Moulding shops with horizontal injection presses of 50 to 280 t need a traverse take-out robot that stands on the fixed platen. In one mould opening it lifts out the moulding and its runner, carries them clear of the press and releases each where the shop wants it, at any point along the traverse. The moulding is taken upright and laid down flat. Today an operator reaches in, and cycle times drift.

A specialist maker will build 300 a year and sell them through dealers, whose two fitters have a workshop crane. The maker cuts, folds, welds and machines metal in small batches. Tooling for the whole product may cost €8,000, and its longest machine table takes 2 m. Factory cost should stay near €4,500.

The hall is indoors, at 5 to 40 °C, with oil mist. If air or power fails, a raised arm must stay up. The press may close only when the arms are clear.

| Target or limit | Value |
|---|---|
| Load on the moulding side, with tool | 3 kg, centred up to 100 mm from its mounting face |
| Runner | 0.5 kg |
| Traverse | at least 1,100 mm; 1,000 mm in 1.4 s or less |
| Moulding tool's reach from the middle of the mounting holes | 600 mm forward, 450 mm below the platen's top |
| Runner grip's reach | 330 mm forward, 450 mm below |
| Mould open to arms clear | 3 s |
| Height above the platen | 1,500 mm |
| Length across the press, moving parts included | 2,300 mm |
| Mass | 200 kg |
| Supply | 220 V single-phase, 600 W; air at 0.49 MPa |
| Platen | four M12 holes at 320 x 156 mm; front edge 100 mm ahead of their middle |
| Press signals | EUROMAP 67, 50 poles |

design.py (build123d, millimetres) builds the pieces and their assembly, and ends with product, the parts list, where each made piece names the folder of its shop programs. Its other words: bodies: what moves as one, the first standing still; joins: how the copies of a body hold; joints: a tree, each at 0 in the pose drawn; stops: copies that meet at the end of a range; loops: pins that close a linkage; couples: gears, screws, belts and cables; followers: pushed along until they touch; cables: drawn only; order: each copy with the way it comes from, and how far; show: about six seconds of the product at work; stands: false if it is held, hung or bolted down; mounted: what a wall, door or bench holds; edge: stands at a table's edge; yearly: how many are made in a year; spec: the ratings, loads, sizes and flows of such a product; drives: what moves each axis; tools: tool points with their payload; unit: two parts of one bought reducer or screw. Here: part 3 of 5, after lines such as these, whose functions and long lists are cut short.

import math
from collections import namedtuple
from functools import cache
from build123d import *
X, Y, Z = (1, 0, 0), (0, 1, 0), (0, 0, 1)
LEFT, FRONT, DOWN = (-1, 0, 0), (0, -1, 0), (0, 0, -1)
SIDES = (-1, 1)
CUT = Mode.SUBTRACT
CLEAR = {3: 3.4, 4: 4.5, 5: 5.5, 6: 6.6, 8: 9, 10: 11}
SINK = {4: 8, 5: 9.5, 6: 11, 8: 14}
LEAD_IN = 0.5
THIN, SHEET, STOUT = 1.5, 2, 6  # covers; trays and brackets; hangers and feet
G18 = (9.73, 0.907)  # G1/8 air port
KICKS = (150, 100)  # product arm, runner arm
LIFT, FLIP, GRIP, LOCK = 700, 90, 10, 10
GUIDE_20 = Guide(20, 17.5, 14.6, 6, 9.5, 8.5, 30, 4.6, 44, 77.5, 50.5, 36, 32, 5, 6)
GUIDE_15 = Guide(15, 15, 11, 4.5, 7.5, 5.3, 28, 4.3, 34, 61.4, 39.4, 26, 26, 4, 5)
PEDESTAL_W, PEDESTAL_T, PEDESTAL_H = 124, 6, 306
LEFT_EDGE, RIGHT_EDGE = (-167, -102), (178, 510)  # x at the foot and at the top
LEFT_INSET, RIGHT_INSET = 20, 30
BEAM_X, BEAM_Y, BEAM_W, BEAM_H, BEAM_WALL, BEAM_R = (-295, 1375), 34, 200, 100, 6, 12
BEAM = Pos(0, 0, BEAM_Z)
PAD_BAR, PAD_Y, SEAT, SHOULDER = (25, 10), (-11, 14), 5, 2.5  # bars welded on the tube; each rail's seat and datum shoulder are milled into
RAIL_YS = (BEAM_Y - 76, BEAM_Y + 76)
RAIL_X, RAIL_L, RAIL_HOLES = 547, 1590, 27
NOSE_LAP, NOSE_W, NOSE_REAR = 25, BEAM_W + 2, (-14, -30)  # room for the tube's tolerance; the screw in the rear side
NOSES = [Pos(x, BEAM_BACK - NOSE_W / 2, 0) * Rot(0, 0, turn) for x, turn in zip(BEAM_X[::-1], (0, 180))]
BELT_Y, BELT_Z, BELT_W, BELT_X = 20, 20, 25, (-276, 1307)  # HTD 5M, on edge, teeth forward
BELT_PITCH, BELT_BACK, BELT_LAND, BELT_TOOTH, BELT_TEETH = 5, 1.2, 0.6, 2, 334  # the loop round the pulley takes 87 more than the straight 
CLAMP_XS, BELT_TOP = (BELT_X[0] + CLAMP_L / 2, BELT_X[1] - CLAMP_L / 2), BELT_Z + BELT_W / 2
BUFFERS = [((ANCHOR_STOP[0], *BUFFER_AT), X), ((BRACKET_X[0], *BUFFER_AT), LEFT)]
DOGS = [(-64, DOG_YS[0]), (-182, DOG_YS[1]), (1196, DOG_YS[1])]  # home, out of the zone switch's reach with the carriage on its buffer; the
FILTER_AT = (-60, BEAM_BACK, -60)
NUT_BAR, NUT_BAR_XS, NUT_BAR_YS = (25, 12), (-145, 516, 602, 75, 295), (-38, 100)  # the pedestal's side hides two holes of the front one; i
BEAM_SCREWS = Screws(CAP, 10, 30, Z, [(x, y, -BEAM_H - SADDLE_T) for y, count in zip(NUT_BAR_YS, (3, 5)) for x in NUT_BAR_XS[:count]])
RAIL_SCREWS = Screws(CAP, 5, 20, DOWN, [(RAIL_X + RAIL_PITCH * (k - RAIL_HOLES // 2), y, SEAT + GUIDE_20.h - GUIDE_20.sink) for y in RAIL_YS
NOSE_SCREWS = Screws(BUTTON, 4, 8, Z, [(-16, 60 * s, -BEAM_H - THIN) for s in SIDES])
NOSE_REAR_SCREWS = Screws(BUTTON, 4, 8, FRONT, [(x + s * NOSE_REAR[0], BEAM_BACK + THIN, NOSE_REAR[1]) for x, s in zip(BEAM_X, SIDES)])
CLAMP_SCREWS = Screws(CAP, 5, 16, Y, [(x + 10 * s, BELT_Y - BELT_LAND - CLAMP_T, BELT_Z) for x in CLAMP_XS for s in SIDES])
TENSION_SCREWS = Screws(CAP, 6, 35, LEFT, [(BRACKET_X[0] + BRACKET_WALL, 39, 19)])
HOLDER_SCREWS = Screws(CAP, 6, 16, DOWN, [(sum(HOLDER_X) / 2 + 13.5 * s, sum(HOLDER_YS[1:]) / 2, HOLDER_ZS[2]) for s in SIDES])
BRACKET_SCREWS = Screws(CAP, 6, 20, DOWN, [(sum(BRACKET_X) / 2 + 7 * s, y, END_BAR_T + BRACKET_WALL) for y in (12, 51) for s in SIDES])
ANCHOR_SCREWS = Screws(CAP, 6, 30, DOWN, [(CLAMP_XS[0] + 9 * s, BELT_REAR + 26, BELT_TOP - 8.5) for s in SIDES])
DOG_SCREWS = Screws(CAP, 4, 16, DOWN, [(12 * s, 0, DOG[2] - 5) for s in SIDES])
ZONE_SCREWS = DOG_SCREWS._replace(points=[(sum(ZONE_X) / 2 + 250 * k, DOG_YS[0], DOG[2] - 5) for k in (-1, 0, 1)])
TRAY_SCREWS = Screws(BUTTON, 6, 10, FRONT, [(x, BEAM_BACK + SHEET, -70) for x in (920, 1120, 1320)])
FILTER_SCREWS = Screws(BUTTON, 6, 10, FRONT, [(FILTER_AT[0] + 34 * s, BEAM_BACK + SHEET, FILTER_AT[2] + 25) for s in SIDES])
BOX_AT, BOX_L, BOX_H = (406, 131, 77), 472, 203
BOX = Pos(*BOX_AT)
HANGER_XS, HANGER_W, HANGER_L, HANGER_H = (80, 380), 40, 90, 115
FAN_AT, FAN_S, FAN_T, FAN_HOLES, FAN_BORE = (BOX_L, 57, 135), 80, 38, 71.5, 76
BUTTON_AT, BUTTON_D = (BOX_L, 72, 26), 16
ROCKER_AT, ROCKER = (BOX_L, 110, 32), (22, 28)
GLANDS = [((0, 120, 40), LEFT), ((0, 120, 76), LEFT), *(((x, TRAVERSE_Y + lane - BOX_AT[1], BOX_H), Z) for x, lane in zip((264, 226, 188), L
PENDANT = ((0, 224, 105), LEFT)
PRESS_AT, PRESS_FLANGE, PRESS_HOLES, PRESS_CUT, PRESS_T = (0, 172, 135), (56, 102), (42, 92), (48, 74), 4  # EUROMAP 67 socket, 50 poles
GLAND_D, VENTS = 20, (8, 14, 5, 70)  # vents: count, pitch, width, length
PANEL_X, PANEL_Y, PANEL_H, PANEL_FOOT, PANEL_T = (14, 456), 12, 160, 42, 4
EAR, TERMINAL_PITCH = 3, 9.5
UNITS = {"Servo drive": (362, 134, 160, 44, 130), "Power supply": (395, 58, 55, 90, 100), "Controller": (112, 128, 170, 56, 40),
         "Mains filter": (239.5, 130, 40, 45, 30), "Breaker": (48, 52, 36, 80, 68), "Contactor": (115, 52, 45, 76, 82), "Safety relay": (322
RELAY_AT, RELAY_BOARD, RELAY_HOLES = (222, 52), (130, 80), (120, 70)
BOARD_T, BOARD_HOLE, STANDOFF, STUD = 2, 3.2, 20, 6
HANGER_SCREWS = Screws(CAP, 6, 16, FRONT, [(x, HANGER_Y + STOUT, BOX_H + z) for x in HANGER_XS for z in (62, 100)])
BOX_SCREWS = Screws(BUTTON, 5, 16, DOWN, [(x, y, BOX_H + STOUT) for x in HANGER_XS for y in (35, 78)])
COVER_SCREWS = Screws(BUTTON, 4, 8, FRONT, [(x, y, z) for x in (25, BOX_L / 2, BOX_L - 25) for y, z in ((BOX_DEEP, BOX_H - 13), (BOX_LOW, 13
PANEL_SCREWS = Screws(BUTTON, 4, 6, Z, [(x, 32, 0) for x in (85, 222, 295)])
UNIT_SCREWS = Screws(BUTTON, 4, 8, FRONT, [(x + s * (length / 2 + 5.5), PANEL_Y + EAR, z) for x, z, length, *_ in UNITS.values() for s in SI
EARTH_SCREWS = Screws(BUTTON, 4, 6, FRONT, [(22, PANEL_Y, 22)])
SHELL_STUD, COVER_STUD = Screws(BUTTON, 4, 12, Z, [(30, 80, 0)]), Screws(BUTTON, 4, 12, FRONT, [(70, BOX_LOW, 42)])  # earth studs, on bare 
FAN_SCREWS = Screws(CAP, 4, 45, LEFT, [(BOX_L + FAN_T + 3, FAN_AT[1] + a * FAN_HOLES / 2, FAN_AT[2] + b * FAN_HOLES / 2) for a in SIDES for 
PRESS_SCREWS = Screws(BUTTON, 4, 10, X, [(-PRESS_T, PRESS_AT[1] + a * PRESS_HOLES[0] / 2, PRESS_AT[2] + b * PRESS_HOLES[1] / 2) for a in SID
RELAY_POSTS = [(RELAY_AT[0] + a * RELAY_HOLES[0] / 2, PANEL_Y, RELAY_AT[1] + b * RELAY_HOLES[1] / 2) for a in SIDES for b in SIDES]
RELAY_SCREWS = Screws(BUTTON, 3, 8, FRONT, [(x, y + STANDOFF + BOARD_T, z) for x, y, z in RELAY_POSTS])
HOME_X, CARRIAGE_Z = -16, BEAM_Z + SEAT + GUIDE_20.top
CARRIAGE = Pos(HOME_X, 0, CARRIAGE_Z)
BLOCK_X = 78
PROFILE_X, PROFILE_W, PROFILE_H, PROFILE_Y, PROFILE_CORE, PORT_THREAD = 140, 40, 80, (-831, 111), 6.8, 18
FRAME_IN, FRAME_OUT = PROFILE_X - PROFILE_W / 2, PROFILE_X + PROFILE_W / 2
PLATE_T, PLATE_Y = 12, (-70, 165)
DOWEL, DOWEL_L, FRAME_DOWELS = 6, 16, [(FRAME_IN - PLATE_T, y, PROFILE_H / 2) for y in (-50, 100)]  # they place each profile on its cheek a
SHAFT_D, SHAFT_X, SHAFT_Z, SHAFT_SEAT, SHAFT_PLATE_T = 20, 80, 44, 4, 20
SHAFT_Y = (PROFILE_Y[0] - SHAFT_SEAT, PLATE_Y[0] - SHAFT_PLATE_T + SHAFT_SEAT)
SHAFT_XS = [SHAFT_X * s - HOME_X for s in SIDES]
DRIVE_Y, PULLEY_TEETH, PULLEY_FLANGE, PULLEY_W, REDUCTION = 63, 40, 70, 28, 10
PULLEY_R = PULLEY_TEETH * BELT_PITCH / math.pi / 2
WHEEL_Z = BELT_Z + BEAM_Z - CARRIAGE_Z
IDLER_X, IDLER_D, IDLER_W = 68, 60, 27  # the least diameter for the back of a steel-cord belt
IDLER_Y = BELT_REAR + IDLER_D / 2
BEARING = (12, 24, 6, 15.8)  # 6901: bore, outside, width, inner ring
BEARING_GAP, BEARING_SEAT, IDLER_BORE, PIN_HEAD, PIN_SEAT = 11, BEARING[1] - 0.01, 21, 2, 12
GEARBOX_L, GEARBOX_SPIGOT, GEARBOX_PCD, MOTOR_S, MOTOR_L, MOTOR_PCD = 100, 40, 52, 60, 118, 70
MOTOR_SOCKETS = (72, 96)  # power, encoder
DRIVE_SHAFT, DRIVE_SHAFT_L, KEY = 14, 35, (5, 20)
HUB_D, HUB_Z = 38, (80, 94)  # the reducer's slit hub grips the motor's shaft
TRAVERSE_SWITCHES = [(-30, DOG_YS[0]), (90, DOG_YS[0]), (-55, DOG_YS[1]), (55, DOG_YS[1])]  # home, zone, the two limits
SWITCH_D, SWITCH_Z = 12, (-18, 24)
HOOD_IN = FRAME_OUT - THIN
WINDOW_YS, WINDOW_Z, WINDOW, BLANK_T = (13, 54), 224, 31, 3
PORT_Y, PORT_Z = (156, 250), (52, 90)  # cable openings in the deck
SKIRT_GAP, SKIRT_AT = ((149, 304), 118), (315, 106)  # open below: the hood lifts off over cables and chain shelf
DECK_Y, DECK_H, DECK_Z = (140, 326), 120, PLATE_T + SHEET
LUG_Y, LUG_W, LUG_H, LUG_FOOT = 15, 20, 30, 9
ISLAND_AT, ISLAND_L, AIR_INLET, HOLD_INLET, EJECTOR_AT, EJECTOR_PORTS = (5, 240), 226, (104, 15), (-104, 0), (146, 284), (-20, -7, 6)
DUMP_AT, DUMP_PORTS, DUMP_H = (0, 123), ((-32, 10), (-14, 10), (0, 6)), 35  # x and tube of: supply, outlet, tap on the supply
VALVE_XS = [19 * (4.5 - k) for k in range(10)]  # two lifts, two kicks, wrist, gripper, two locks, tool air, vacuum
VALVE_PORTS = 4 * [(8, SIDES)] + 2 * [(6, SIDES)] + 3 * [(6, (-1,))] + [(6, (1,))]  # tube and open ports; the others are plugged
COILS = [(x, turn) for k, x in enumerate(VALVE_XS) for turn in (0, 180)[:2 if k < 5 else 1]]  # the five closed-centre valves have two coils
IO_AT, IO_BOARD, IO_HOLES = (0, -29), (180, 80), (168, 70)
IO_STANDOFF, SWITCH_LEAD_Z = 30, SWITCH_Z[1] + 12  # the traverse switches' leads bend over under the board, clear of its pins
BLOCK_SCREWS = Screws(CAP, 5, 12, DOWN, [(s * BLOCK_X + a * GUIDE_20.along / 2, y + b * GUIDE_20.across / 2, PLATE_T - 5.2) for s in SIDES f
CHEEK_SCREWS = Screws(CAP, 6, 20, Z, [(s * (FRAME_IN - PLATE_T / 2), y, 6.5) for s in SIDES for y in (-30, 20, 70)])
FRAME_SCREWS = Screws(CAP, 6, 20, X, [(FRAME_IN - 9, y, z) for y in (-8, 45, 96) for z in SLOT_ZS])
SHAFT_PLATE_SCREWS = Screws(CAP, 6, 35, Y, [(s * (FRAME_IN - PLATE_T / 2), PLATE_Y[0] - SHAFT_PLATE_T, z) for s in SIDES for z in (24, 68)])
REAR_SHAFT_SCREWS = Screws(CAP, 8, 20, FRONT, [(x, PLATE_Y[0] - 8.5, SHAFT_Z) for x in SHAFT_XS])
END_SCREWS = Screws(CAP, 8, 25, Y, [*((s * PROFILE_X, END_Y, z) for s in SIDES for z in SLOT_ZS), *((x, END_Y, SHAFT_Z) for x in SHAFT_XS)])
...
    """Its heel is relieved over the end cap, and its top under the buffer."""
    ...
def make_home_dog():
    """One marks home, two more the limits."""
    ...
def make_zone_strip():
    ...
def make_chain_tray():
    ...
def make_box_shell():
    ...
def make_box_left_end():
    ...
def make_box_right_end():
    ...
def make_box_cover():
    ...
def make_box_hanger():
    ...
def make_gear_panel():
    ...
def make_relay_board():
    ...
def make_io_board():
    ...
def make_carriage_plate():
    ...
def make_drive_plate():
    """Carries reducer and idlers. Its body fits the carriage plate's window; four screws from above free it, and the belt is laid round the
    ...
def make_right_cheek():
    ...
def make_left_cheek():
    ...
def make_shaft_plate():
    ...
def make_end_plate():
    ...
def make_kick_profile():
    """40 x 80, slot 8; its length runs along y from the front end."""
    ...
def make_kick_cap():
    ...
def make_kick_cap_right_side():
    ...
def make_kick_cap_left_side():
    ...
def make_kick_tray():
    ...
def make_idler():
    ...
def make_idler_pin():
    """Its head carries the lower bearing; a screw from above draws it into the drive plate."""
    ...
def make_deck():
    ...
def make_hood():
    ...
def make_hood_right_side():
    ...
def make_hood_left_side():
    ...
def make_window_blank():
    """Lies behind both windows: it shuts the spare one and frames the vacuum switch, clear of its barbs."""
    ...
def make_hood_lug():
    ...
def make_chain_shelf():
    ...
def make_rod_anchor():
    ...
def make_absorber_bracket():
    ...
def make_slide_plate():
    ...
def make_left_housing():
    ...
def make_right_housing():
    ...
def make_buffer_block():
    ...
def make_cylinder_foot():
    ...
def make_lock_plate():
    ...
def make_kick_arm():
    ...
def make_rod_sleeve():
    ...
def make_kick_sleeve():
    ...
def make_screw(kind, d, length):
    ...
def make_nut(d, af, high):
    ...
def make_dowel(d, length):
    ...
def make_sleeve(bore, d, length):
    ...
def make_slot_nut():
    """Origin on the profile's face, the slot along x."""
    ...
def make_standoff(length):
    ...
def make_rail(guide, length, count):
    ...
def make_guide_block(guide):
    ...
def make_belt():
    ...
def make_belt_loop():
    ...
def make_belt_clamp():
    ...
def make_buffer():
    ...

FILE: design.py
def make_pulley():
    face, r = BELT_W + 0.4, PULLEY_R - BELT_LAND
    with BuildPart() as pulley:
        Cylinder(r, face)
        with PolarLocations(r - 0.6, PULLEY_TEETH, start_angle=180 / PULLEY_TEETH):
            Cylinder(1.55, face, mode=CUT)
        rounds([(0, 0, face / 2), (0, 0, -PULLEY_W / 2)], Z, PULLEY_FLANGE, (PULLEY_W - face) / 2)
        holes([(0, 0, -PULLEY_W / 2)], Z, DRIVE_SHAFT, PULLEY_W)
        block((0, DRIVE_SHAFT / 2 + 2.3), about(KEY[0]), about(PULLEY_W), CUT)
        holes([(0, 0, 3)], LEFT, 5, r)  # set screw
    return pulley.part


def make_gearbox():
    """Origin on its output face; the motor's flange is on top."""
    with BuildPart() as case:
        turned([(0, -3), (GEARBOX_SPIGOT / 2 - 0.01, -3), (GEARBOX_SPIGOT / 2 - 0.01, 0), (MOTOR_S / 2, 0), (MOTOR_S / 2, 66), (0, 66)])
        prism(Z, oblong(about(MOTOR_S), about(MOTOR_S), 4), (66, GEARBOX_L))
        turned([(0, -3), (8.55, -3), (8.55, 20), (22, 20), (22, 60), (12.05, 60), (12.05, HUB_Z[0] - 2), (25, HUB_Z[0] - 2), (25, GEARBOX_L), (0, GEARBOX_L)], CUT)
        holes(HUB_SCREWS.points, FRONT, SINK[4], MOTOR_S)
        for screws in (GEARBOX_SCREWS, MOTOR_SCREWS):
            holes(moved(screws, DRIVE.inverse()).points, screws.way, screws.d, screws.length + 2)
    return case.part


def make_gearbox_output():
    with BuildPart() as shaft:
        turned([(0, -DRIVE_SHAFT_L), (DRIVE_SHAFT / 2, -DRIVE_SHAFT_L), (DRIVE_SHAFT / 2, WHEEL_Z + PULLEY_W / 2 - PLATE_T), (8.5, WHEEL_Z + PULLEY_W / 2 - PLATE_T), (8.5, 20.1), (21.9, 20.1), (21.9, 40), (0, 40)])
        block((DRIVE_SHAFT / 2 - 3, DRIVE_SHAFT / 2 + 2), about(KEY[0]), (1 - DRIVE_SHAFT_L, 1 + KEY[1] - DRIVE_SHAFT_L))  # its key
    return shaft.part


def make_gearbox_input():
    with BuildPart() as sun:
        turned([(0, 40.1), (21.9, 40.1), (21.9, 59.9), (12, 59.9), (12, HUB_Z[0]), (HUB_D / 2, HUB_Z[0]), (HUB_D / 2, HUB_Z[1]), (DRIVE_SHAFT / 2, HUB_Z[1]), (DRIVE_SHAFT / 2, GEARBOX_L - 31), (0, GEARBOX_L - 31)])
        block((0, HUB_D), about(1.5), (GEARBOX_L - 28, HUB_Z[1]), CUT)
        clearance(HUB_SCREWS._replace(length=5), sink=HUB_D / 2)
        tapped(HUB_SCREWS, past=HUB_D / 2)
    return sun.part


def make_motor():
    """Origin on its flange, the shaft down."""
    with BuildPart() as motor:
        prism(Z, oblong(about(MOTOR_S), about(MOTOR_S), 4), (0, 7))
        side = [(MOTOR_S / 2, -17), (MOTOR_S / 2, 17), (20, 20), (17, MOTOR_S / 2), (-17, MOTOR_S / 2), (-20, 20)]
        prism(Z, side + [(-x, -y) for x, y in side], (7, MOTOR_L - 26))
        rounds([(0, 0, MOTOR_L - 26)], Z, 54, 26)  # encoder
        rounds([(0, 0, 0)], DOWN, 49.98, 3)
        for z in MOTOR_SOCKETS:
            block(about(22), (24, MOTOR_S / 2 + 12), (z, z + 14))
        turned([(0, -3), (7.05, -3), (7.05, 15), (16, 15), (16, 75), (7.05, 75), (7.05, 88), (0, 88)], CUT)
        clearance(moved(MOTOR_SCREWS, (DRIVE * Pos(0, 0, GEARBOX_L)).inverse()))
    return motor.part


def make_motor_rotor():
    with BuildPart() as rotor:
        turned([(0, -30), (DRIVE_SHAFT / 2, -30), (DRIVE_SHAFT / 2, 15.1), (15.6, 15.1), (15.6, 74.9), (DRIVE_SHAFT / 2, 74.9), (DRIVE_SHAFT / 2, 87), (0, 87)])
    return rotor.part


@cache
def make_kick_shaft():
    length = SHAFT_Y[1] - SHAFT_Y[0]
    with BuildPart() as shaft:
        r = (SHAFT_D - 0.01) / 2
        turned([(4, 0), (r - LEAD_IN, 0), (r, LEAD_IN), (r, length - LEAD_IN), (r - LEAD_IN, length), (4, length), (4, length - 20), (0, length - 20), (0, 20), (4, 20)])
    return shaft.part


@cache
def make_ball_bush():
    corners = [(a * BUSH_HOLES / 2, b * BUSH_HOLES / 2, -BUSH_FT) for a in SIDES for b in SIDES]
    with BuildPart() as bush:
        prism(Z, oblong(about(BUSH_FLANGE), about(BUSH_FLANGE), 5), (-BUSH_FT, 0))
        rounds([(0, 0, 0)], Z, BUSH_D - 0.01, BUSH_L - BUSH_FT)
        holes([(0, 0, -BUSH_FT)], Z, SHAFT_D + 0.04, BUSH_L)
        holes([(0, 0, -BUSH_FT)], Z, 27, 1.5)  # wiper
        holes(corners, Z, CLEAR[5], BUSH_FT)
        holes(corners, Z, 9, 5)
    return bush.part


def ram_ports(ram):
    return [(ram.cap / 2 - 1, 0, z) for z in (-RAM_CAP / 2, RAM_CAP / 2 - ram.stroke - RAM_DEAD)]


@cache
def make_ram_barrel(ram):
    """Origin on the shoulder behind the nose; the rod leaves along z, the ports face x."""
    end, cap, tube, rod = -ram.stroke - RAM_DEAD, ram.cap / 2, ram.tube / 2, ram.rod / 2 + 0.05
    with BuildPart() as barrel:
        turned([(rod, ram.nose_l), (ram.nose / 2 - 1, ram.nose_l), (ram.nose / 2, ram.nose_l - 1), (ram.nose / 2, 0), (cap, 0), (cap, -RAM_CAP), (tube, -RAM_CAP - 2), (tube, end + RAM_CAP + 2),
                (cap, end + RAM_CAP), (cap, end + 1), (cap - 1, end), (0, end), (0, end + RAM_CAP), (ram.bore / 2, end + RAM_CAP), (ram.bore / 2, -RAM_CAP), (rod, -RAM_CAP)])
        if ram in KICK_RAMS:
            for span in ((end, end + RAM_CAP), (-RAM_CAP, 0)):
                prism(Z, oblong(about(ram.cap), about(ram.cap), 6), span)
            holes([(0, 0, 0)], DOWN, 2 * rod, RAM_CAP)
            with Locations(*((9 * a, 9 * b, end) for a in SIDES for b in SIDES)):
                Cylinder(2.75, 2, mode=CUT)
                Cylinder(1.25, 5, mode=CUT)
        holes(ram_ports(ram), X, 15.5, 2)
        holes(ram_ports(ram), LEFT, G18[0], 6)
    return barrel.part


@cache
def make_ram_rod(ram):
    low, piston = RAM_CAP + 0.1 - ram.stroke - RAM_DEAD, ram.bore / 2 - 0.05
    with BuildPart() as rod:
        turned([(0, low), (piston, low), (piston, -RAM_CAP - ram.stroke), (ram.rod / 2, -RAM_CAP - ram.stroke), (ram.rod / 2, ram.neck + ram.thread_l - 0.7), (ram.rod / 2 - 0.7, ram.neck + ram.thread_l), (0, ram.neck + ram.thread_l)])
    return rod.part


@cache
def make_throttle_stem():
    with BuildPart() as stem:
        turned([(1.5, -5), (G18[0] / 2, -5), (G18[0] / 2, 0), (4.5, 0), (4.5, 24), (2, 24), (2, 29), (4.5, 29), (4.5, 35), (0, 35), (0, 10), (1.5, 10)])
        prism(Z, hexagon(13), (0, 5))
        prism(Z, hexagon(11), (19, 23))
    return stem.part


@cache
def make_throttle_banjo():
    with BuildPart() as banjo:
        rounds([(0, 0, 5)], Z, 14, 14)
        rounds([(0, 0, 12)], X, 13, 24)
        holes([(0, 0, 5)], Z, 9, 14)
        holes([(24, 0, 12)], LEFT, 8.2, 15)
    return banjo.part


def make_hold_valve():
    """A throttle's stem with a check valve in it, which air at the side port opens."""
    reach, z = HOLD_PORT
    with BuildPart() as valve:
        rounds([(0, 0, 0)], DOWN, G18[0], 5)
        rounds([(0, 0, 0)], Z, 9, z + 6)
        prism(Z, hexagon(13), (0, 5))
        prism(Z, hexagon(11), (19, 24))
        rounds([(0, 0, z)], LEFT, 8, reach)
        holes([(0, 0, -5)], Z, 3, 15)
        holes([(-reach, 0, z)], X, 4.2, 8)
        prism(Z, hexagon(3), (z + 4.5, z + 6), CUT)  # needle
    return valve.part


def make_long_absorber():
    with BuildPart() as body:
        prism(Z, hexagon(24), (-6, 0))
        rounds([(0, 0, 0)], DOWN, LONG_D, LONG_BODY)
        turned([(0, 0), (4.05, 0), (4.05, -4), (6, -4), (6, 4 - LONG_BODY), (0, 4 - LONG_BODY)], CUT)
    return body.part


def make_long_plunger():
    top = LONG_TOP - SLIDE_TOP - 6
    with BuildPart() as plunger:
        turned([(0, -20), (5.95, -20), (5.95, -4), (4, -4), (4, LONG_STROKE), (8, LONG_STROKE), (8, top - 2), (6, top), (0, top)])
    return plunger.part


@cache
def make_short_absorber():
    with BuildPart() as absorber:
        turned([(0, 0), (5, 0), (6, 1), (6, SHORT_CAP - 1), (2, SHORT_CAP - 1), (2, SHORT_CAP), (SHORT_D / 2, SHORT_CAP), (SHORT_D / 2, SHORT_CAP + SHORT_BODY), (0, SHORT_CAP + SHORT_BODY)])
    return absorber.part


def make_lock_cylinder():
    with BuildPart() as body:
        prism(X, oblong(about(LOCK_S, LOCK_AT[0]), about(LOCK_S, LOCK_AT[1]), 3), (LOCK_X - LOCK_L, LOCK_X))
        rounds([(*LOCK_PORT, LOCK_AT[1] + LOCK_S / 2)], Z, 10, 10)  # push-in port
        rounds([(*HOLD_TAP, LOCK_AT[1] + LOCK_S / 2)], Z, 8, 10)  # its second branch, to the lift's check valve
        holes([(LOCK_X, *LOCK_AT)], LEFT, LOCK_PIN + 0.1, 10)
        holes([(LOCK_X - 8, *LOCK_AT)], LEFT, 20, 26)
        clearance(LOCK_SCREWS)
    return body.part


def make_lock_pin():
    with BuildPart() as pin:
        rounds([(LOCK_X - 8, *LOCK_AT)], LEFT, 19.9, 26 - LOCK)
        rounds([(LOCK_X - 8, *LOCK_AT)], X, LOCK_PIN, 8 + LOCK_OUT)
    return pin.part


def make_arm_switch():
    with BuildPart() as switch:
        prism(Y, oblong((LOCK_X - 2, LOCK_X + 26), SENSOR_Z, 1.5), (SLIDE_Y[0] - 17, SLIDE_Y[0]))
        clearance(SENSOR_SCREWS)
    return switch.part


def make_cable_tie(barrel, d):
    """Round a barrel and, on its x side, a tube or switch of diameter d."""
    reach, wrap = (barrel + d) / 2, math.degrees(math.acos((barrel - d) / (barrel + d)))
    with BuildPart() as tie:
        for grow, mode in ((1, Mode.ADD), (0, CUT)):
            with BuildSketch():
                with BuildLine():
                    CenterArc((0, 0), barrel / 2 + grow, wrap, 360 - 2 * wrap)
                    CenterArc((reach, 0), d / 2 + grow, -wrap, 2 * wrap)
                    for s in SIDES:
                        Line(*((x + (r + grow) * math.cos(math.radians(wrap)), s * (r + grow) * math.sin(math.radians(wrap))) for x, r in ((0, barrel / 2), (reach, d / 2))))
                make_face()
            extrude(amount=2, both=True, mode=mode)
    return tie.part


def make_wrist_cylinder():
    """Origin on its rear face, the rod down, the ports to the left."""
    corners = [(x, y - WRIST_RAM_Y, 0) for x, y, _ in WRIST_SCREWS.points]
    with BuildPart() as body:
        prism(Z, oblong(about(WRIST_RAM_S), about(WRIST_RAM_S), 3), (-WRIST_RAM_L, 0))
        for s in SIDES:
            block((WRIST_RAM_S / 2 - 4, WRIST_RAM_S / 2), about(4, 7 * s), (-WRIST_RAM_L, 0), CUT)  # switch grooves
        holes([(0, 0, -14)], DOWN, WRIST_BORE, WRIST_RAM_L - 28)
        holes([(0, 0, -20)], DOWN, 12.1, WRIST_RAM_L)
        holes(corners, DOWN, 6, 14)
        holes([(x, y, -WRIST_RAM_L) for x, y, _ in corners], Z, 6, 14)
        holes(wrist_ports(), X, G18[0], 6)
    return body.part


def wrist_ports():
    return [(-WRIST_RAM_S / 2, 0, z) for z in (-8, 8 - WRIST_RAM_L)]


def make_wrist_rod():
    end, low, r = CLEVIS_Z + CLEVIS[2] + WRIST_HEAD, 14 + WRIST_SPARE - WRIST_RAM_L, WRIST_BORE / 2 - 0.05
    high = WRIST_SPARE - WRIST_STROKE - 14
    with BuildPart() as rod:
        turned([(0, high), (r, high), (r, low), (6, low), (6, end), (4, end), (4, end - 12), (0, end - 12)])
    return rod.part


@cache
def make_elbow():
    with BuildPart() as elbow:
        rounds([(0, 0, 0)], DOWN, G18[0], 5)
        prism(Z, hexagon(12), (0, 4))
        rounds([(0, 0, 4)], Z, 11, 13)
        rounds([(0, 0, 17)], Z, 7, 5)  # needle
        rounds([(0, 0, 11)], X, 10.5, 19)
        holes([(19, 0, 11)], LEFT, 6.2, 12)
    return elbow.part


@cache
def make_union():
    with BuildPart() as union:
        prism(Z, hexagon(15), (0, 5))
        rounds([(0, 0, 17)], DOWN, UNION_D, 34)
        holes([(0, 0, 17)], DOWN, 6.2, 34)
    return union.part


def make_grip_cylinder():
    top, seam = GRIPPER_Z[:2]
    with BuildPart() as body:
        prism(Z, oblong(about(GRIPPER_W), about(GRIPPER_D, GRIPPER_Y), 1.5), (seam, top))
        rounds([(0, GRIPPER_Y, z) for z in (top - 6, seam + 6)], Y, 9, GRIPPER_D / 2 + 10)  # push-in ports
        block((GRIPPER_W / 2, GRIPPER_W / 2 + 4), about(5, GRIPPER_Y), (seam + 10, top - 10))  # magnetic switch
        holes([(0, GRIPPER_Y, top - 8)], DOWN, 16, 10 + GRIP + 1)
        holes([(0, GRIPPER_Y, seam)], Z, 8.1, 20)
        holes(GRIPPER_SCREWS.points[:2], Y, 4, GRIPPER_SCREWS.length + 2)
    return body.part


def make_grip_rod():
    top, cam = GRIPPER_Z[0] - 8.5, JAW_Z + CAM_Z
    with BuildPart() as rod:
        rounds([(0, GRIPPER_Y, top)], DOWN, 8, top - cam + 4.5)
        rounds([(0, GRIPPER_Y, top)], DOWN, 15.9, 10)
        for s in SIDES:
            block(about(8), sorted((GRIPPER_Y + s * TONGUE_T / 2, GRIPPER_Y + s * 4)), (cam - 5, cam + 18), CUT)
        holes([(0, GRIPPER_Y - 4, cam)], Y, CAM_PIN + 0.03, 8)
    return rod.part


@cache
def make_chain_link(link, end=False):
    """From its pins at the origin along x to its eyes; it bends toward y. An end link has a floor in place of cross bars."""
    p, r, outer, ear = link.pitch, link.h / 2, link.w / 2, link.h / 4
    inner = outer - 2 * link.plate - 0.2
    with BuildPart() as piece:
        for s in SIDES:
            prism(Z, oblong((-r, p + r), (-r, r), r), sorted((s * inner, s * outer)))
            if not end:
                block((ear, p - ear), sorted((s * r, s * (r - link.plate))), (-outer, outer))
        if end:
            block((ear, p - ear), (-r - LINK_FLOOR, -r + LINK_FLOOR), (-outer, outer))
        seam = outer - link.plate
        for s in SIDES:
            prism(Z, [(-r - 1, -r), (ear, -r), (ear, r), (-r - 1, r)], sorted((s * (seam - 0.2), s * outer)), CUT)
            holes([(0, 0, s * outer)], (0, 0, -s), 2 * r + 0.4, link.plate + 0.2)
            rounds([(0, 0, s * inner)], (0, 0, s), r / 2, outer - inner - 0.6)
        block((p - ear, p + r), (-r, r), (-seam, seam), CUT)
        holes([(p, 0, -seam)], Z, 2 * r + 0.4, 2 * seam)
        holes([(p, 0, -outer)], Z, r / 2 + 0.2, link.w)
        if end:
            rounds(link_inserts(link), Y, INSERT_D, INSERT_L)
            holes(link_inserts(link), Y, 4, INSERT_L)
    return piece.part


def make_valve_island():
    with BuildPart() as island:
        block(about(ISLAND_L + 24), about(30), (0, EAR))
        block(about(ISLAND_L), about(58), (0, 22))
        rounds([(*AIR_INLET, 22)], Z, 17, 20)
        holes([(*AIR_INLET, 42)], DOWN, 10.2, 18)
        rounds([(*HOLD_INLET, 22)], Z, 11, 20)
        holes([(*HOLD_INLET, 42)], DOWN, 6.2, 14)
        rounds([(-AIR_INLET[0], 15 * s, 22) for s in SIDES], Z, 16, 24)  # silencers
        for x in VALVE_XS:
            block(about(18, x), about(60), (22, 49))
        rounds([(x, 9.5 * s, 49) for x in VALVE_XS for s in SIDES], Z, 13, 16)
        for x, (tube, sides) in zip(VALVE_XS, VALVE_PORTS):
            holes([(x, 9.5 * s, 65) for s in sides], DOWN, tube + 0.2, 14)
        clearance(moved(VALVE_SCREWS, on_deck(ISLAND_AT).inverse()))
    return island.part


@cache
def make_valve_coil():
    with BuildPart() as coil:
        block(about(18), (30, 72), (23, 49))
        block(about(16), (46, 68), (49, 72))  # plug
    return coil.part

def make_dump_valve():
    with BuildPart() as valve:
        block(about(104), about(16), (0, EAR))
        block((-41, 6), about(26), (0, DUMP_H))
        block((6, 41), about(22), (5, DUMP_H - 2))  # coil
        block((16, 36), about(16), (DUMP_H - 2, DUMP_H + 20))  # plug
        rounds([(-23, 13, 22)], Y, 13, 20)  # silencer
        for x, tube in DUMP_PORTS:
            rounds([(x, 0, DUMP_H)], Z, tube + 4.5, 18)
            holes([(x, 0, DUMP_H + 18)], DOWN, tube + 0.2, 16)
        clearance(moved(DUMP_SCREWS, Pos(*DUMP_AT, PLATE_T).inverse()))
    return valve.part


def make_ejector():
    with BuildPart() as ejector:
        block(about(16), about(78), (0, EAR))
        block(about(16), about(54), (0, 32))
        rounds([(0, y, 32) for y in EJECTOR_PORTS], Z, 11, 12)
        rounds([(0, 20, 32)], Z, 13, 34)  # silencer
        clearance(moved(VALVE_SCREWS, on_deck(EJECTOR_AT).inverse()))
    return ejector.part


def panel_snap(width, high, depth, sheet):
    """The body of a snap-in part behind a panel's face at z = 0, with a barb on two sides."""
    block(about(width), about(high), (-depth, 0))
    block(about(width + 3), about(high + 3), (0, 2))
    for s in SIDES:
        prism(X, [(s * high / 2, -sheet), (s * (high / 2 + 0.6), -sheet), (s * high / 2, -sheet - 5)], about(8))


def make_vacuum_switch():
    with BuildPart() as switch:
        panel_snap(WINDOW - 0.2, WINDOW - 0.2, 28, THIN)
        block(about(24), (-3, 11), (1.4, 2), CUT)  # display
        rounds([(x, -9, 2) for x in (-8, 0, 8)], Z, 4.5, 0.8)
    return switch.part


def make_grommet():
    """Lines the left port: a flange outside the deck's wall, a lip inside."""
    inside = SHEET - HOOD_IN
    with BuildPart() as grommet:
        for grow, span, mode in ((0, (-HOOD_IN, inside), Mode.ADD), (4, (-HOOD_IN - 2, -HOOD_IN), Mode.ADD), (0.6, (inside, inside + 1.5), Mode.ADD), (-1.5, (-HOOD_IN - 2, inside + 1.5), CUT)):
            prism(X, oblong(*((low - grow, high + grow) for low, high in (PORT_Y, PORT_Z)), 4 + grow), span, mode)
    return grommet.part


def make_rocker():
    with BuildPart() as switch:
        panel_snap(*ROCKER, 20, SHEET)
        prism(X, [(-11, 2), (11, 2), (11, 7), (0, 4), (-11, 3)], about(ROCKER[0] - 4))
    return switch.part


def make_stop_button():
    with BuildPart() as button:
        turned([(0, -34), (BUTTON_D / 2, -34), (BUTTON_D / 2, 0), (10, 0), (10, 4), (6, 4), (6, 8), (11, 8), (11, 12), (7, 15), (0, 15)])
    return button.part


@cache
def make_gland():
    with BuildPart() as gland:
        prism(Z, hexagon(24), (0, 5))
        turned([(0, -10), (GLAND_D / 2, -10), (GLAND_D / 2, 5), (12, 5), (12, 16), (8, 22), (0, 22)])
        holes([(0, 0, -10)], Z, 13, 32)
    return gland.part


@cache
def make_socket():
    with BuildPart() as socket:
        turned([(0, -14), (GLAND_D / 2, -14), (GLAND_D / 2, 0), (13, 0), (13, 2), (10, 2), (10, 11), (8, 11), (8, 2), (0, 2)])
        block((6.5, 8.5), about(2), (2, 11))  # key
    return socket.part


def make_press_socket():
    with BuildPart() as socket:
        prism(Z, oblong(about(PRESS_FLANGE[0]), about(PRESS_FLANGE[1]), 4), (0, PRESS_T))
        prism(Z, oblong(about(PRESS_FLANGE[0]), about(PRESS_CUT[1] + 8), 5), (PRESS_T, 28))
        prism(Z, oblong(about(PRESS_CUT[0] + 2), about(PRESS_CUT[1] + 2), 3), (12, 28), CUT)
        for s in SIDES:
            block(about(22, 12 * s), about(PRESS_CUT[1] - 8), (-14, 24))  # two inserts of 25 poles
        holes([(a * PRESS_HOLES[0] / 2, b * PRESS_HOLES[1] / 2, 0) for a in SIDES for b in SIDES], Z, CLEAR[4], PRESS_T)
    return socket.part


def make_fan():
    corners = [(a * FAN_HOLES / 2, b * FAN_HOLES / 2, 0) for a in SIDES for b in SIDES]
    with BuildPart() as fan:
        prism(Z, oblong(about(FAN_S), about(FAN_S), 4), (0, FAN_T + 3))
        holes([(0, 0, 0)], Z, FAN_BORE, FAN_T + 3)
        for r in (16, 23, 30):
            turned(oblong((r, r + 2), (FAN_T + 1, FAN_T + 3)))  # finger guard
        for xs, ys in ((about(FAN_S), about(3)), (about(3), about(FAN_S))):
            block(xs, ys, (FAN_T + 1, FAN_T + 3))
        rounds([(0, 0, 6)], Z, 26, FAN_T - 3)
        with PolarLocations(24, 7):
            with Locations(Location((0, 0, 20), (40, 0, 0))):
                Box(24, 24, 1.2)
        holes(corners, Z, CLEAR[4], FAN_T + 3)
    return fan.part


def make_unit(name):
    """A cased unit on the gear panel: origin in the middle of its base, two ears, a row of terminals on its face, or two on a tall one."""
    _, _, length, high, deep = UNITS[name]
    with BuildPart() as unit:
        block(about(length + 21), about(16), (0, EAR))
        prism(Z, oblong(about(length), about(high), 2), (0, deep - 8))
        for y in (high / 4, -high / 4)[:1 + (high >= 90)]:
            block(about(length - 8), about(12, y), (deep - 8, deep))
            holes([(TERMINAL_PITCH * (k - (length - 12) // 19), y, deep) for k in range(2 * ((length - 12) // 19) + 1)], DOWN, 5, 5)
        holes([(s * (length / 2 + 5.5), 0, 0) for s in SIDES], Z, CLEAR[4], EAR)
    return unit.part


def make_air_unit():
    """Filter-regulator with gauge and pressure switch; origin on the beam's back."""
    with BuildPart() as unit:
        block(about(86), (0, SHEET), (12, 38))
        block(about(44), (0, 48), (-20, 20))
        block((22, 46), (10, 40), (-15, 15))
        rounds([(0, 27, 20)], Z, 30, 42)
        rounds([(0, 27, -20)], DOWN, 36, 70)
        rounds([(0, 27, -90)], DOWN, 10, 16)
        rounds([(0, 48, 0)], Y, 40, 18)
        rounds([(-40, 27, 0)], X, 16, 104)
        clearance(moved(FILTER_SCREWS, Pos(*FILTER_AT).inverse()))
    return unit.part


# ---------------------------------------------------------------- places
def on_deck(point):
    return Pos(*point, DECK_Z)


def screwed(screws, *origins):
    return [origin * at(p, tuple(-v for v in screws.way)) * make_screw(*screws[:3]) for origin in origins for p in screws.points]


def slot_nuts(screws, grip, *origins):
    """A nut in the profile's slot under each screw; the slots run along y."""
    return [origin * at(Vector(p) + Vector(screws.way) * grip, tuple(-v for v in screws.way), Y) * make_slot_nut() for origin in origins for p in screws.points]


def on_panel(x, z, rise=0):
    return BOX * at((x, PANEL_Y + rise, z), Y, LEFT)


def on_slot(k, y):
    """On top of the right profile for the product arm, under it for the runner arm."""
    return Pos(SLOT_X, ARM_YS[k] + y, CARRIAGE_Z + PROFILE_H * (1 - k)) * Rot(180 * k, 0, 0)


DRIVE = Pos(0, DRIVE_Y, PLATE_T)
TURNED_LUG, TURNED_SKIRT = (Pos(0, 2 * y, 0) * Rot(0, 0, 180) for y in (LUG_Y, SKIRT_AT[0]))
LEFT_FRAME_SCREWS = FRAME_SCREWS._replace(way=LEFT, points=[(-x, y, z) for x, y, z in FRAME_SCREWS.points])
WHEELS = [CARRIAGE * Pos(s * IDLER_X, IDLER_Y, WHEEL_Z) for s in SIDES]
BEARINGS = [wheel * Pos(0, 0, z) for wheel in WHEELS for z in (-BEARING_GAP / 2 - BEARING[2], BEARING_GAP / 2)]
ROD_ANCHORS = [on_slot(k, ROD_ANCHOR_Y) for k in (0, 1)]
DAMPER_SHOES = [on_slot(k, KICK_BAR_Y[0] - KICKS[k] - DAMPER_GAP) for k in (0, 1)]
KICK_ARMS = [arm * Pos(0, 0, z) for arm, z in zip(ARMS, KICK_ZS)]
KICK_CYLINDERS = [arm * at((KICK_X, KICK_BAR_Y[0], 0), Y, side) for arm, side in zip(KICK_ARMS, (Z, DOWN))]
LIFT_CYLINDERS = [arm * at((CYLINDER_X, 0, SLIDE_LOW), DOWN, FRONT) for arm in ARMS]
THROTTLES = [[*(LIFT_CYLINDERS[k] * at(p, X, side) for p, side in zip(ram_ports(LIFT_RAM), (FRONT, Z))),
              *(KICK_CYLINDERS[k] * at(p, X, side) for p, side in zip(ram_ports(KICK_RAMS[k]), (DOWN, Z)))] for k in (0, 1)]
KICK_DAMPERS = [shoe * at((DAMPER_AT[0], tip * (1 - 2 * k), DAMPER_AT[1]), (0, way * (1 - 2 * k), 0))
                for shoes, tip, way in ((ROD_ANCHORS, KICK_BAR_Y[1] - ROD_ANCHOR_Y, 1), (DAMPER_SHOES, DAMPER_GAP, -1)) for k, shoe in enumerate(shoes)]
DAMPER_NUTS = [damper * Pos(0, 0, reach + z) for damper, reach in zip(KICK_DAMPERS, 2 * [ROD_ANCHOR_Y - KICK_BAR_Y[1]] + 2 * [DAMPER_GAP]) for z in (-SHOE_WEB / 2 - SHORT_NUT[1], SHOE_WEB / 2)]
TOP_DAMPERS = [arm * Pos(*ABSORBER_AT, ARM_ENDS[0]) for arm in ARMS]
ROD_SLEEVES = [arm * Pos(CYLINDER_X, 0, HAND_Z) for arm in ARMS]
KICK_SLEEVES = [place * Pos(0, 0, ROD_ANCHOR_Y - KICK_BAR_Y[0] - SHOE_WEB / 2) for place in KICK_CYLINDERS]
REEDS = [place * Pos(0, 0, z) * Rot(0, 0, 90 - 180 * k) for k, place in enumerate(KICK_CYLINDERS) for z in (KICK_OUT - RAM_DEAD / 2 - KICK_RAMS[k].stroke + out for out in (KICKS[k], 0))]  # over the piston at each end
WRIST_RAM = HANDS[0] * Pos(0, WRIST_RAM_Y, -WRIST_HEAD)
WRIST_LINK = HANDS[0] * Pos(0, *CRANK_AT) * Rot(math.degrees(math.asin((CRANK_AT[0] - WRIST_RAM_Y) / LINK_L)), 0, 0)
TIE_TURN = math.degrees(math.atan2(TUBE_AT[1], TUBE_AT[0] - CYLINDER_X))
CLINCHES = [  # a sheet, the screws that go into it, and the depth from their heads to its far face
    ("Box shell-1", moved(COVER_SCREWS, BOX), 2 * SHEET), ("Box right end-1", moved(FAN_SCREWS, BOX), FAN_SCREWS.points[0][0] - BOX_L + SHEET),
    ("Box left end-1", moved(PRESS_SCREWS, BOX), PRESS_T + SHEET),
    *(("Deck-1", moved(screws, CARRIAGE), held + SHEET) for screws, held in ((VALVE_SCREWS, EAR), (SHELF_SCREWS, SHEET), (SKIRT_SCREWS, THIN), (moved(SKIRT_SCREWS, TURNED_SKIRT), THIN)))]

if __name__ == "__main__":
    def both(piece, place=Location()):
        return [arm * place * piece for arm in ARMS]

    def each(piece, places):
        return [place * piece for place in places]

    assembly = Compound(children=[
        Location() * make_foot(),  # Foot-1
        *each(make_pedestal_side(), [Pos(0, s * (PEDESTAL_W - PEDESTAL_T) / 2, 0) for s in SIDES]),  # Pedestal side
        web_place(LEFT_EDGE, LEFT_INSET + PEDESTAL_T) * make_left_web(),  # Left web-1
        web_place(RIGHT_EDGE, -RIGHT_INSET) * make_right_web(),  # Right web-1
        Pos(0, 0, PEDESTAL_H) * make_saddle(),  # Saddle-1
        BEAM * make_beam(),  # Beam-1
        *each(make_rail_pad(), [BEAM * Pos(0, y, 0) for y in RAIL_YS]),  # Rail pad
        *each(make_nut_bar(), [BEAM * Pos(0, y, BEAM_WALL - BEAM_H) for y in NUT_BAR_YS]),  # Nut bar
        *screwed(BEAM_SCREWS, BEAM),  # Beam screw
        *each(make_rail(GUIDE_20, RAIL_L, RAIL_HOLES), [BEAM * Pos(RAIL_X, y, SEAT) for y in RAIL_YS]),  # Traverse rail
        *screwed(RAIL_SCREWS, BEAM),  # Rail screw
        *each(make_beam_cap(), [BEAM * nose for nose in NOSES]),  # Beam cap
        *each(make_beam_cap_front(), [BEAM * Pos(0, -(NOSE_W + THIN) / 2, 0) * nose for nose in NOSES]),  # Beam cap front
        *each(make_beam_cap_rear(), [BEAM * Pos(0, (NOSE_W + THIN) / 2, 0) * nose for nose in NOSES]),  # Beam cap rear
        *screwed(NOSE_REAR_SCREWS, BEAM),  # Cap rear screw
        *screwed(NOSE_SCREWS, *(BEAM * nose for nose in NOSES)),  # Beam cap screw
        BEAM * make_end_bar(),  # End bar-1
        BEAM * make_belt_bracket(),  # Belt bracket-1
        *screwed(BRACKET_SCREWS, BEAM),  # Bracket screw
        BEAM * make_belt_holder(),  # Belt holder-1
        *screwed(TENSION_SCREWS, BEAM),  # Tension screw
        *screwed(HOLDER_SCREWS, BEAM),  # Holder screw
        *each(make_buffer(), [BEAM * at(*seat) for seat in BUFFERS]),  # Buffer
        BEAM * make_belt_anchor(),  # Belt anchor-1
        *screwed(ANCHOR_SCREWS, BEAM),  # Anchor screw
        BEAM * make_belt(),  # Belt-1
        *each(make_belt_clamp(), [BEAM * Pos(x, BELT_Y - BELT_LAND, BELT_Z) for x in CLAMP_XS]),  # Belt clamp
        *screwed(CLAMP_SCREWS, BEAM),  # Clamp screw
        *each(make_home_dog(), [BEAM * Pos(*dog) for dog in DOGS]),  # Home dog
        *screwed(DOG_SCREWS, *(BEAM * Pos(*dog) for dog in DOGS)),  # Dog screw
        BEAM * make_zone_strip(),  # Zone strip-1
        *screwed(ZONE_SCREWS, BEAM),  # Zone strip screw
        BEAM * make_chain_tray(),  # Chain tray-1
        *screwed(TRAY_SCREWS, BEAM),  # Tray screw
        BEAM * Pos(*FILTER_AT) * make_air_unit(),  # Filter regulator-1
        *screwed(FILTER_SCREWS, BEAM),  # Filter screw
        BOX * make_box_shell(),  # Box shell-1
        BOX * make_box_left_end(),  # Box left end-1
        BOX * make_box_right_end(),  # Box right end-1
        BOX * make_box_cover(),  # Box cover-1
        *screwed(COVER_SCREWS, BOX),  # Cover screw
        *each(make_box_hanger(), [BOX * Pos(x, 0, BOX_H) for x in HANGER_XS]),  # Box hanger
        *screwed(HANGER_SCREWS, BOX),  # Hanger screw
        *screwed(BOX_SCREWS, BOX),  # Box screw
        *each(make_nut(5, 8, 4.7), [BOX * at((x, y, BOX_H - SHEET), DOWN) for x, y, _ in BOX_SCREWS.points]),  # Box nut
        BOX * make_gear_panel(),  # Gear panel-1
        *screwed(PANEL_SCREWS, BOX),  # Panel screw
        on_panel(*UNITS["Servo drive"][:2]) * make_unit("Servo drive"),  # Servo drive-1
        on_panel(*UNITS["Power supply"][:2]) * make_unit("Power supply"),  # Power supply-1
        on_panel(*UNITS["Controller"][:2]) * make_unit("Controller"),  # Controller-1
        on_panel(*UNITS["Mains filter"][:2]) * make_unit("Mains filter"),  # Mains filter-1
        on_panel(*UNITS["Breaker"][:2]) * make_unit("Breaker"),  # Breaker-1
        on_panel(*UNITS["Contactor"][:2]) * make_unit("Contactor"),  # Contactor-1
        on_panel(*UNITS["Safety relay"][:2]) * make_unit("Safety relay"),  # Safety relay-1
        *screwed(UNIT_SCREWS, BOX),  # Unit screw
        *screwed(EARTH_SCREWS, BOX),  # Earth screw
        *screwed(SHELL_STUD, BOX),  # Shell earth stud
        *screwed(COVER_STUD, BOX),  # Cover earth stud
        *each(make_nut(4, 7, 3.2), [BOX * at(stud.points[0], stud.way) * Pos(0, 0, SHEET) for stud in (SHELL_STUD, COVER_STUD)]),  # Earth nut
        *each(make_standoff(STANDOFF), [BOX * at(p, Y) for p in RELAY_POSTS]),  # Relay standoff
        on_panel(*RELAY_AT, STANDOFF) * make_relay_board(),  # Relay board-1
        *screwed(RELAY_SCREWS, BOX),  # Relay screw
        BOX * at(FAN_AT, X) * make_fan(),  # Fan-1
        *screwed(FAN_SCREWS, BOX),  # Fan screw
        BOX * at(BUTTON_AT, X) * make_stop_button(),  # Stop button-1
        BOX * at(BUTTON_AT, LEFT) * Pos(0, 0, SHEET) * make_nut(BUTTON_D, 19, 3),  # Button nut-1
        BOX * at(ROCKER_AT, X) * make_rocker(),  # Mains switch-1
        *each(make_gland(), [BOX * at(*gland) for gland in GLANDS]),  # Gland
        BOX * at(*PENDANT) * make_socket(),  # Socket-1
        BOX * at(PRESS_AT, LEFT) * make_press_socket(),  # Press socket-1
        *screwed(PRESS_SCREWS, BOX),  # Press socket screw
        *each(make_nut(GLAND_D, 24, 4), [BOX * at(*hole) * Pos(0, 0, -SHEET - 4) for hole in (*GLANDS, PENDANT)]),  # Panel nut
        *each(make_guide_block(GUIDE_20), [CARRIAGE * Pos(s * BLOCK_X, y, -GUIDE_20.top) for s in SIDES for y in RAIL_YS]),  # Traverse block
        CARRIAGE * make_carriage_plate(),  # Carriage plate-1
        *screwed(BLOCK_SCREWS, CARRIAGE),  # Block screw
        CARRIAGE * make_left_cheek(),  # Left cheek-1
        CARRIAGE * make_right_cheek(),  # Right cheek-1
        *screwed(CHEEK_SCREWS, CARRIAGE),  # Cheek screw
        *each(make_dowel(DOWEL, DOWEL_L), [CARRIAGE * at((s * x, y, z), (s, 0, 0)) for s in SIDES for x, y, z in FRAME_DOWELS]),  # Frame dowel
        CARRIAGE * make_drive_plate(),  # Drive plate-1
        *screwed(DRIVE_SCREWS, CARRIAGE),  # Drive plate screw
        CARRIAGE * DRIVE * make_gearbox(),  # Reducer case-1
        CARRIAGE * DRIVE * make_gearbox_output(),  # Reducer output-1
        CARRIAGE * DRIVE * make_gearbox_input(),  # Reducer input-1
        *screwed(GEARBOX_SCREWS, CARRIAGE),  # Reducer screw
        CARRIAGE * DRIVE * Pos(0, 0, GEARBOX_L) * make_motor(),  # Servo stator-1
        CARRIAGE * DRIVE * Pos(0, 0, GEARBOX_L) * make_motor_rotor(),  # Servo rotor-1
        *screwed(MOTOR_SCREWS, CARRIAGE),  # Motor screw
        *screwed(HUB_SCREWS, CARRIAGE * DRIVE),  # Hub screw
        CARRIAGE * Pos(0, DRIVE_Y, WHEEL_Z) * make_pulley(),  # Drive pulley-1
        CARRIAGE * at((-DRIVE_SHAFT / 2, DRIVE_Y, WHEEL_Z + 3), LEFT) * make_dowel(5, 20),  # Pulley set screw-1
        CARRIAGE * make_belt_loop(),  # Belt loop-1
        *each(make_idler(), WHEELS),  # Idler
        *each(make_idler_pin(), WHEELS),  # Idler pin
        *each(make_sleeve(BEARING[0], BEARING[3], BEARING[2]), BEARINGS),  # Idler inner ring
        *each(make_sleeve(BEARING[3] + 0.1, BEARING[1], BEARING[2]), BEARINGS),  # Idler outer ring
        *each(make_sleeve(BEARING[0] + 0.2, 15.5, BEARING_GAP), [wheel * Pos(0, 0, -BEARING_GAP / 2) for wheel in WHEELS]),  # Bearing spacer
        *each(make_sleeve(BEARING[0] + 0.2, 15.5, -WHEEL_Z - BEARING_GAP / 2 - BEARING[2]), [wheel * Pos(0, 0, BEARING_GAP / 2 + BEARING[2]) for wheel in WHEELS]),  # Idler spacer
        *screwed(IDLER_SCREWS, CARRIAGE),  # Idler screw
        *each(make_dowel(SWITCH_D, SWITCH_Z[1] - SWITCH_Z[0]), [CARRIAGE * Pos(*p, SWITCH_Z[0]) for p in TRAVERSE_SWITCHES]),  # Home switch
        *each(make_nut(SWITCH_D, 17, 4), [CARRIAGE * Pos(*p, z) for z in (-4, PLATE_T) for p in TRAVERSE_SWITCHES]),  # Home switch nut
        *each(make_kick_profile(), [CARRIAGE * Pos(-PROFILE_X, PROFILE_Y[0], PROFILE_H) * Rot(0, 180, 0), CARRIAGE * Pos(PROFILE_X, PROFILE_Y[0], 0)]),  # Kick profile
        *screwed(LEFT_FRAME_SCREWS, CARRIAGE),  # Left frame screw
        *screwed(FRAME_SCREWS, CARRIAGE),  # Right frame screw
        *slot_nuts(LEFT_FRAME_SCREWS, 9, CARRIAGE) + slot_nuts(FRAME_SCREWS, 9, CARRIAGE) + slot_nuts(LUG_SCREWS, LUG_FOOT, CARRIAGE) + slot_nuts(KICK_TRAY_SCREWS, SHEET, CARRIAGE),  # Slot nut
        *slot_nuts(SHOE_SCREWS, SHOE[2], *ROD_ANCHORS, *DAMPER_SHOES),  # Slot nut
        CARRIAGE * make_shaft_plate(),  # Shaft plate-1
        *screwed(SHAFT_PLATE_SCREWS, CARRIAGE),  # Shaft plate screw
        *each(make_kick_shaft(), [CARRIAGE * at((x, SHAFT_Y[0], SHAFT_Z), Y) for x in SHAFT_XS]),  # Kick shaft
        *screwed(REAR_SHAFT_SCREWS, CARRIAGE),  # Shaft screw
        CARRIAGE * make_end_plate(),  # End plate-1
        *screwed(END_SCREWS, CARRIAGE),  # End plate screw
        CARRIAGE * make_kick_cap(),  # Kick cap-1
        CARRIAGE * make_kick_cap_left_side(),  # Kick cap left side-1
        CARRIAGE * make_kick_cap_right_side(),  # Kick cap right side-1
        *screwed(CAP_SCREWS, CARRIAGE),  # Kick cap screw
        CARRIAGE * make_kick_tray(),  # Kick tray-1
        *screwed(KICK_TRAY_SCREWS, CARRIAGE),  # Kick tray screw
        CARRIAGE * make_deck(),  # Deck-1
        *screwed(DECK_SCREWS, CARRIAGE),  # Deck screw
        CARRIAGE * on_deck(ISLAND_AT) * make_valve_island(),  # Valve island-1
        *each(make_valve_coil(), [CARRIAGE * on_deck(ISLAND_AT) * Pos(x, 0, 0) * Rot(0, 0, turn) for x, turn in COILS]),  # Valve coil
        CARRIAGE * on_deck(EJECTOR_AT) * make_ejector(),  # Ejector-1
        *screwed(VALVE_SCREWS, CARRIAGE),  # Valve screw
        CARRIAGE * Pos(*DUMP_AT, PLATE_T) * make_dump_valve(),  # Dump valve-1
        *screwed(DUMP_SCREWS, CARRIAGE),  # Dump valve screw
        *each(make_standoff(IO_STANDOFF), [CARRIAGE * Pos(*p) for p in IO_POSTS]),  # IO standoff
        CARRIAGE * Pos(*IO_AT, PLATE_T + IO_STANDOFF) * make_io_board(),  # IO board-1
        *screwed(IO_SCREWS, CARRIAGE),  # IO screw
        *each(make_hood_lug(), [CARRIAGE * TURNED_LUG, CARRIAGE]),  # Hood lug
        *screwed(LUG_SCREWS, CARRIAGE),  # Lug screw
        CARRIAGE * make_hood(),  # Hood-1
        CARRIAGE * make_hood_left_side(),  # Hood left side-1
        CARRIAGE * make_hood_right_side(),  # Hood right side-1
        *screwed(HOOD_SCREWS, CARRIAGE * TURNED_LUG, CARRIAGE),  # Hood screw
        *screwed(SKIRT_SCREWS, CARRIAGE * TURNED_SKIRT, CARRIAGE),  # Skirt screw
        CARRIAGE * make_grommet(),  # Grommet-1
        CARRIAGE * make_window_blank(),  # Window blank-1
        *screwed(BLANK_SCREWS, CARRIAGE),  # Blank screw
        CARRIAGE * at((FRAME_OUT, WINDOW_YS[1], WINDOW_Z), X) * make_vacuum_switch(),  # Vacuum switch-1
        CARRIAGE * make_chain_shelf(),  # Chain shelf-1
        *screwed(SHELF_SCREWS, CARRIAGE),  # Shelf screw
        *each(make_rod_anchor(), ROD_ANCHORS),  # Rod anchor
        *each(make_absorber_bracket(), DAMPER_SHOES),  # Absorber bracket
        *screwed(SHOE_SCREWS, *ROD_ANCHORS, *DAMPER_SHOES),  # Shoe screw
        *each(make_short_absorber(), KICK_DAMPERS),  # Kick absorber
        *each(make_nut(SHORT_D, *SHORT_NUT), DAMPER_NUTS),  # Kick absorber nut
        *each(make_nut(SHORT_D, SHORT_NUT[0], COLLAR_L), KICK_DAMPERS + TOP_DAMPERS),  # Stop collar
        *each(make_nut(SHORT_D, *SHORT_NUT), [damper * Pos(0, 0, COLLAR_L) for damper in KICK_DAMPERS[2:]]),  # Collar nut
        *both(make_slide_plate()),  # Slide plate
        *both(make_left_housing()),  # Left housing
        *both(make_right_housing()),  # Right housing
        *each(make_ball_bush(), [arm * at((s * SHAFT_X, y, 0), way) for arm in ARMS for y, way in ((SLIDE_FRONT, Y), (BOSS_Y, FRONT)) for s in SIDES]),  # Ball bush
        *screwed(BUSH_SCREWS, *ARMS),  # Bush screw

        *screwed(REAR_BUSH_SCREWS, *ARMS),  # Rear bush screw
        *both(make_buffer_block()),  # Buffer block
        *both(make_cylinder_foot()),  # Cylinder foot
        *screwed(LOW_SCREWS, *ARMS),  # Low block screw
        *each(make_guide_block(GUIDE_15), [arm * at((0, 0, z), FRONT, Z) for arm in ARMS for z in LIFT_BLOCK_ZS]),  # Lift block
        *screwed(LIFT_BLOCK_SCREWS, *ARMS),  # Lift block screw
        *each(make_ram_barrel(LIFT_RAM), LIFT_CYLINDERS),  # Lift cylinder
        *each(make_ram_rod(LIFT_RAM), [place * Pos(0, 0, LIFT_OUT) for place in LIFT_CYLINDERS]),  # Lift rod
        *each(make_nut(LIFT_RAM.nose, *NOSE_NUT), [place * Pos(0, 0, NOSE_SHELF) for place in LIFT_CYLINDERS]),  # Lift nose nut
        *both(make_sleeve(LIFT_RAM.tube - 0.7, LIFT_RAM.cap + 1.1, STEADY_L), Pos(CYLINDER_X, 0, SLIDE_TOP - STEADY_L)),  # Barrel bush
        *each(make_rod_sleeve(), ROD_SLEEVES),  # Rod sleeve
        *each(make_sleeve(10.5, 20, 2), [place * Pos(0, 0, PLATE_T + SLEEVE_FLOAT[1]) for place in ROD_SLEEVES]),  # Rod washer
        *each(make_nut(10, 16, 5), [place * Pos(0, 0, PLATE_T + SLEEVE_FLOAT[1] + 2) for place in ROD_SLEEVES]),  # Lift rod nut
        *each(make_cable_tie(LIFT_RAM.tube, 8.6), [arm * Pos(CYLINDER_X, 0, z) * Rot(0, 0, TIE_TURN) for arm in ARMS for z in TIE_ZS]),  # Cable tie
        *both(make_long_absorber(), Pos(*ABSORBER_AT, SLIDE_TOP + 6) * Rot(0, 0, 30)),  # Descent absorber
        *both(make_long_plunger(), Pos(*ABSORBER_AT, SLIDE_TOP + 6)),  # Descent plunger
        *each(make_short_absorber(), TOP_DAMPERS),  # Top absorber
        *each(make_nut(SHORT_D, *SHORT_NUT), [arm * Pos(*ABSORBER_AT, z) for arm in ARMS for z in (SLIDE_BOTTOM - SHORT_NUT[1], SLIDE_LOW)]),  # Top absorber nut
        *both(make_lock_plate()),  # Lock plate
        *screwed(LOCK_PLATE_SCREWS, *ARMS),  # Lock plate screw
        *both(make_lock_cylinder()),  # Lock cylinder
        *both(make_lock_pin()),  # Lock pin
        *screwed(LOCK_SCREWS, *ARMS),  # Lock screw
        *both(make_arm_switch()),  # Arm switch
        *screwed(SENSOR_SCREWS, *ARMS),  # Switch screw
        *each(make_kick_arm(), KICK_ARMS),  # Kick arm
        *screwed(KICK_ARM_SCREWS, *KICK_ARMS),  # Kick arm screw
        KICK_CYLINDERS[0] * make_ram_barrel(KICK_RAMS[0]),  # Product kick cylinder-1
        KICK_CYLINDERS[1] * make_ram_barrel(KICK_RAMS[1]),  # Runner kick cylinder-1
        KICK_CYLINDERS[0] * Pos(0, 0, KICK_OUT) * make_ram_rod(KICK_RAMS[0]),  # Product kick rod-1
        KICK_CYLINDERS[1] * Pos(0, 0, KICK_OUT) * make_ram_rod(KICK_RAMS[1]),  # Runner kick rod-1
        *each(make_nut(KICK_RAMS[0].nose, *NOSE_NUT), [place * Pos(0, 0, KICK_BAR_Y[1] - KICK_BAR_Y[0]) for place in KICK_CYLINDERS]),  # Nose nut
        *each(make_kick_sleeve(), KICK_SLEEVES),  # Kick sleeve
        *each(make_sleeve(*KICK_WASHER), [place * Pos(0, 0, SHOE_WEB + SLEEVE_FLOAT[1]) for place in KICK_SLEEVES]),  # Kick washer
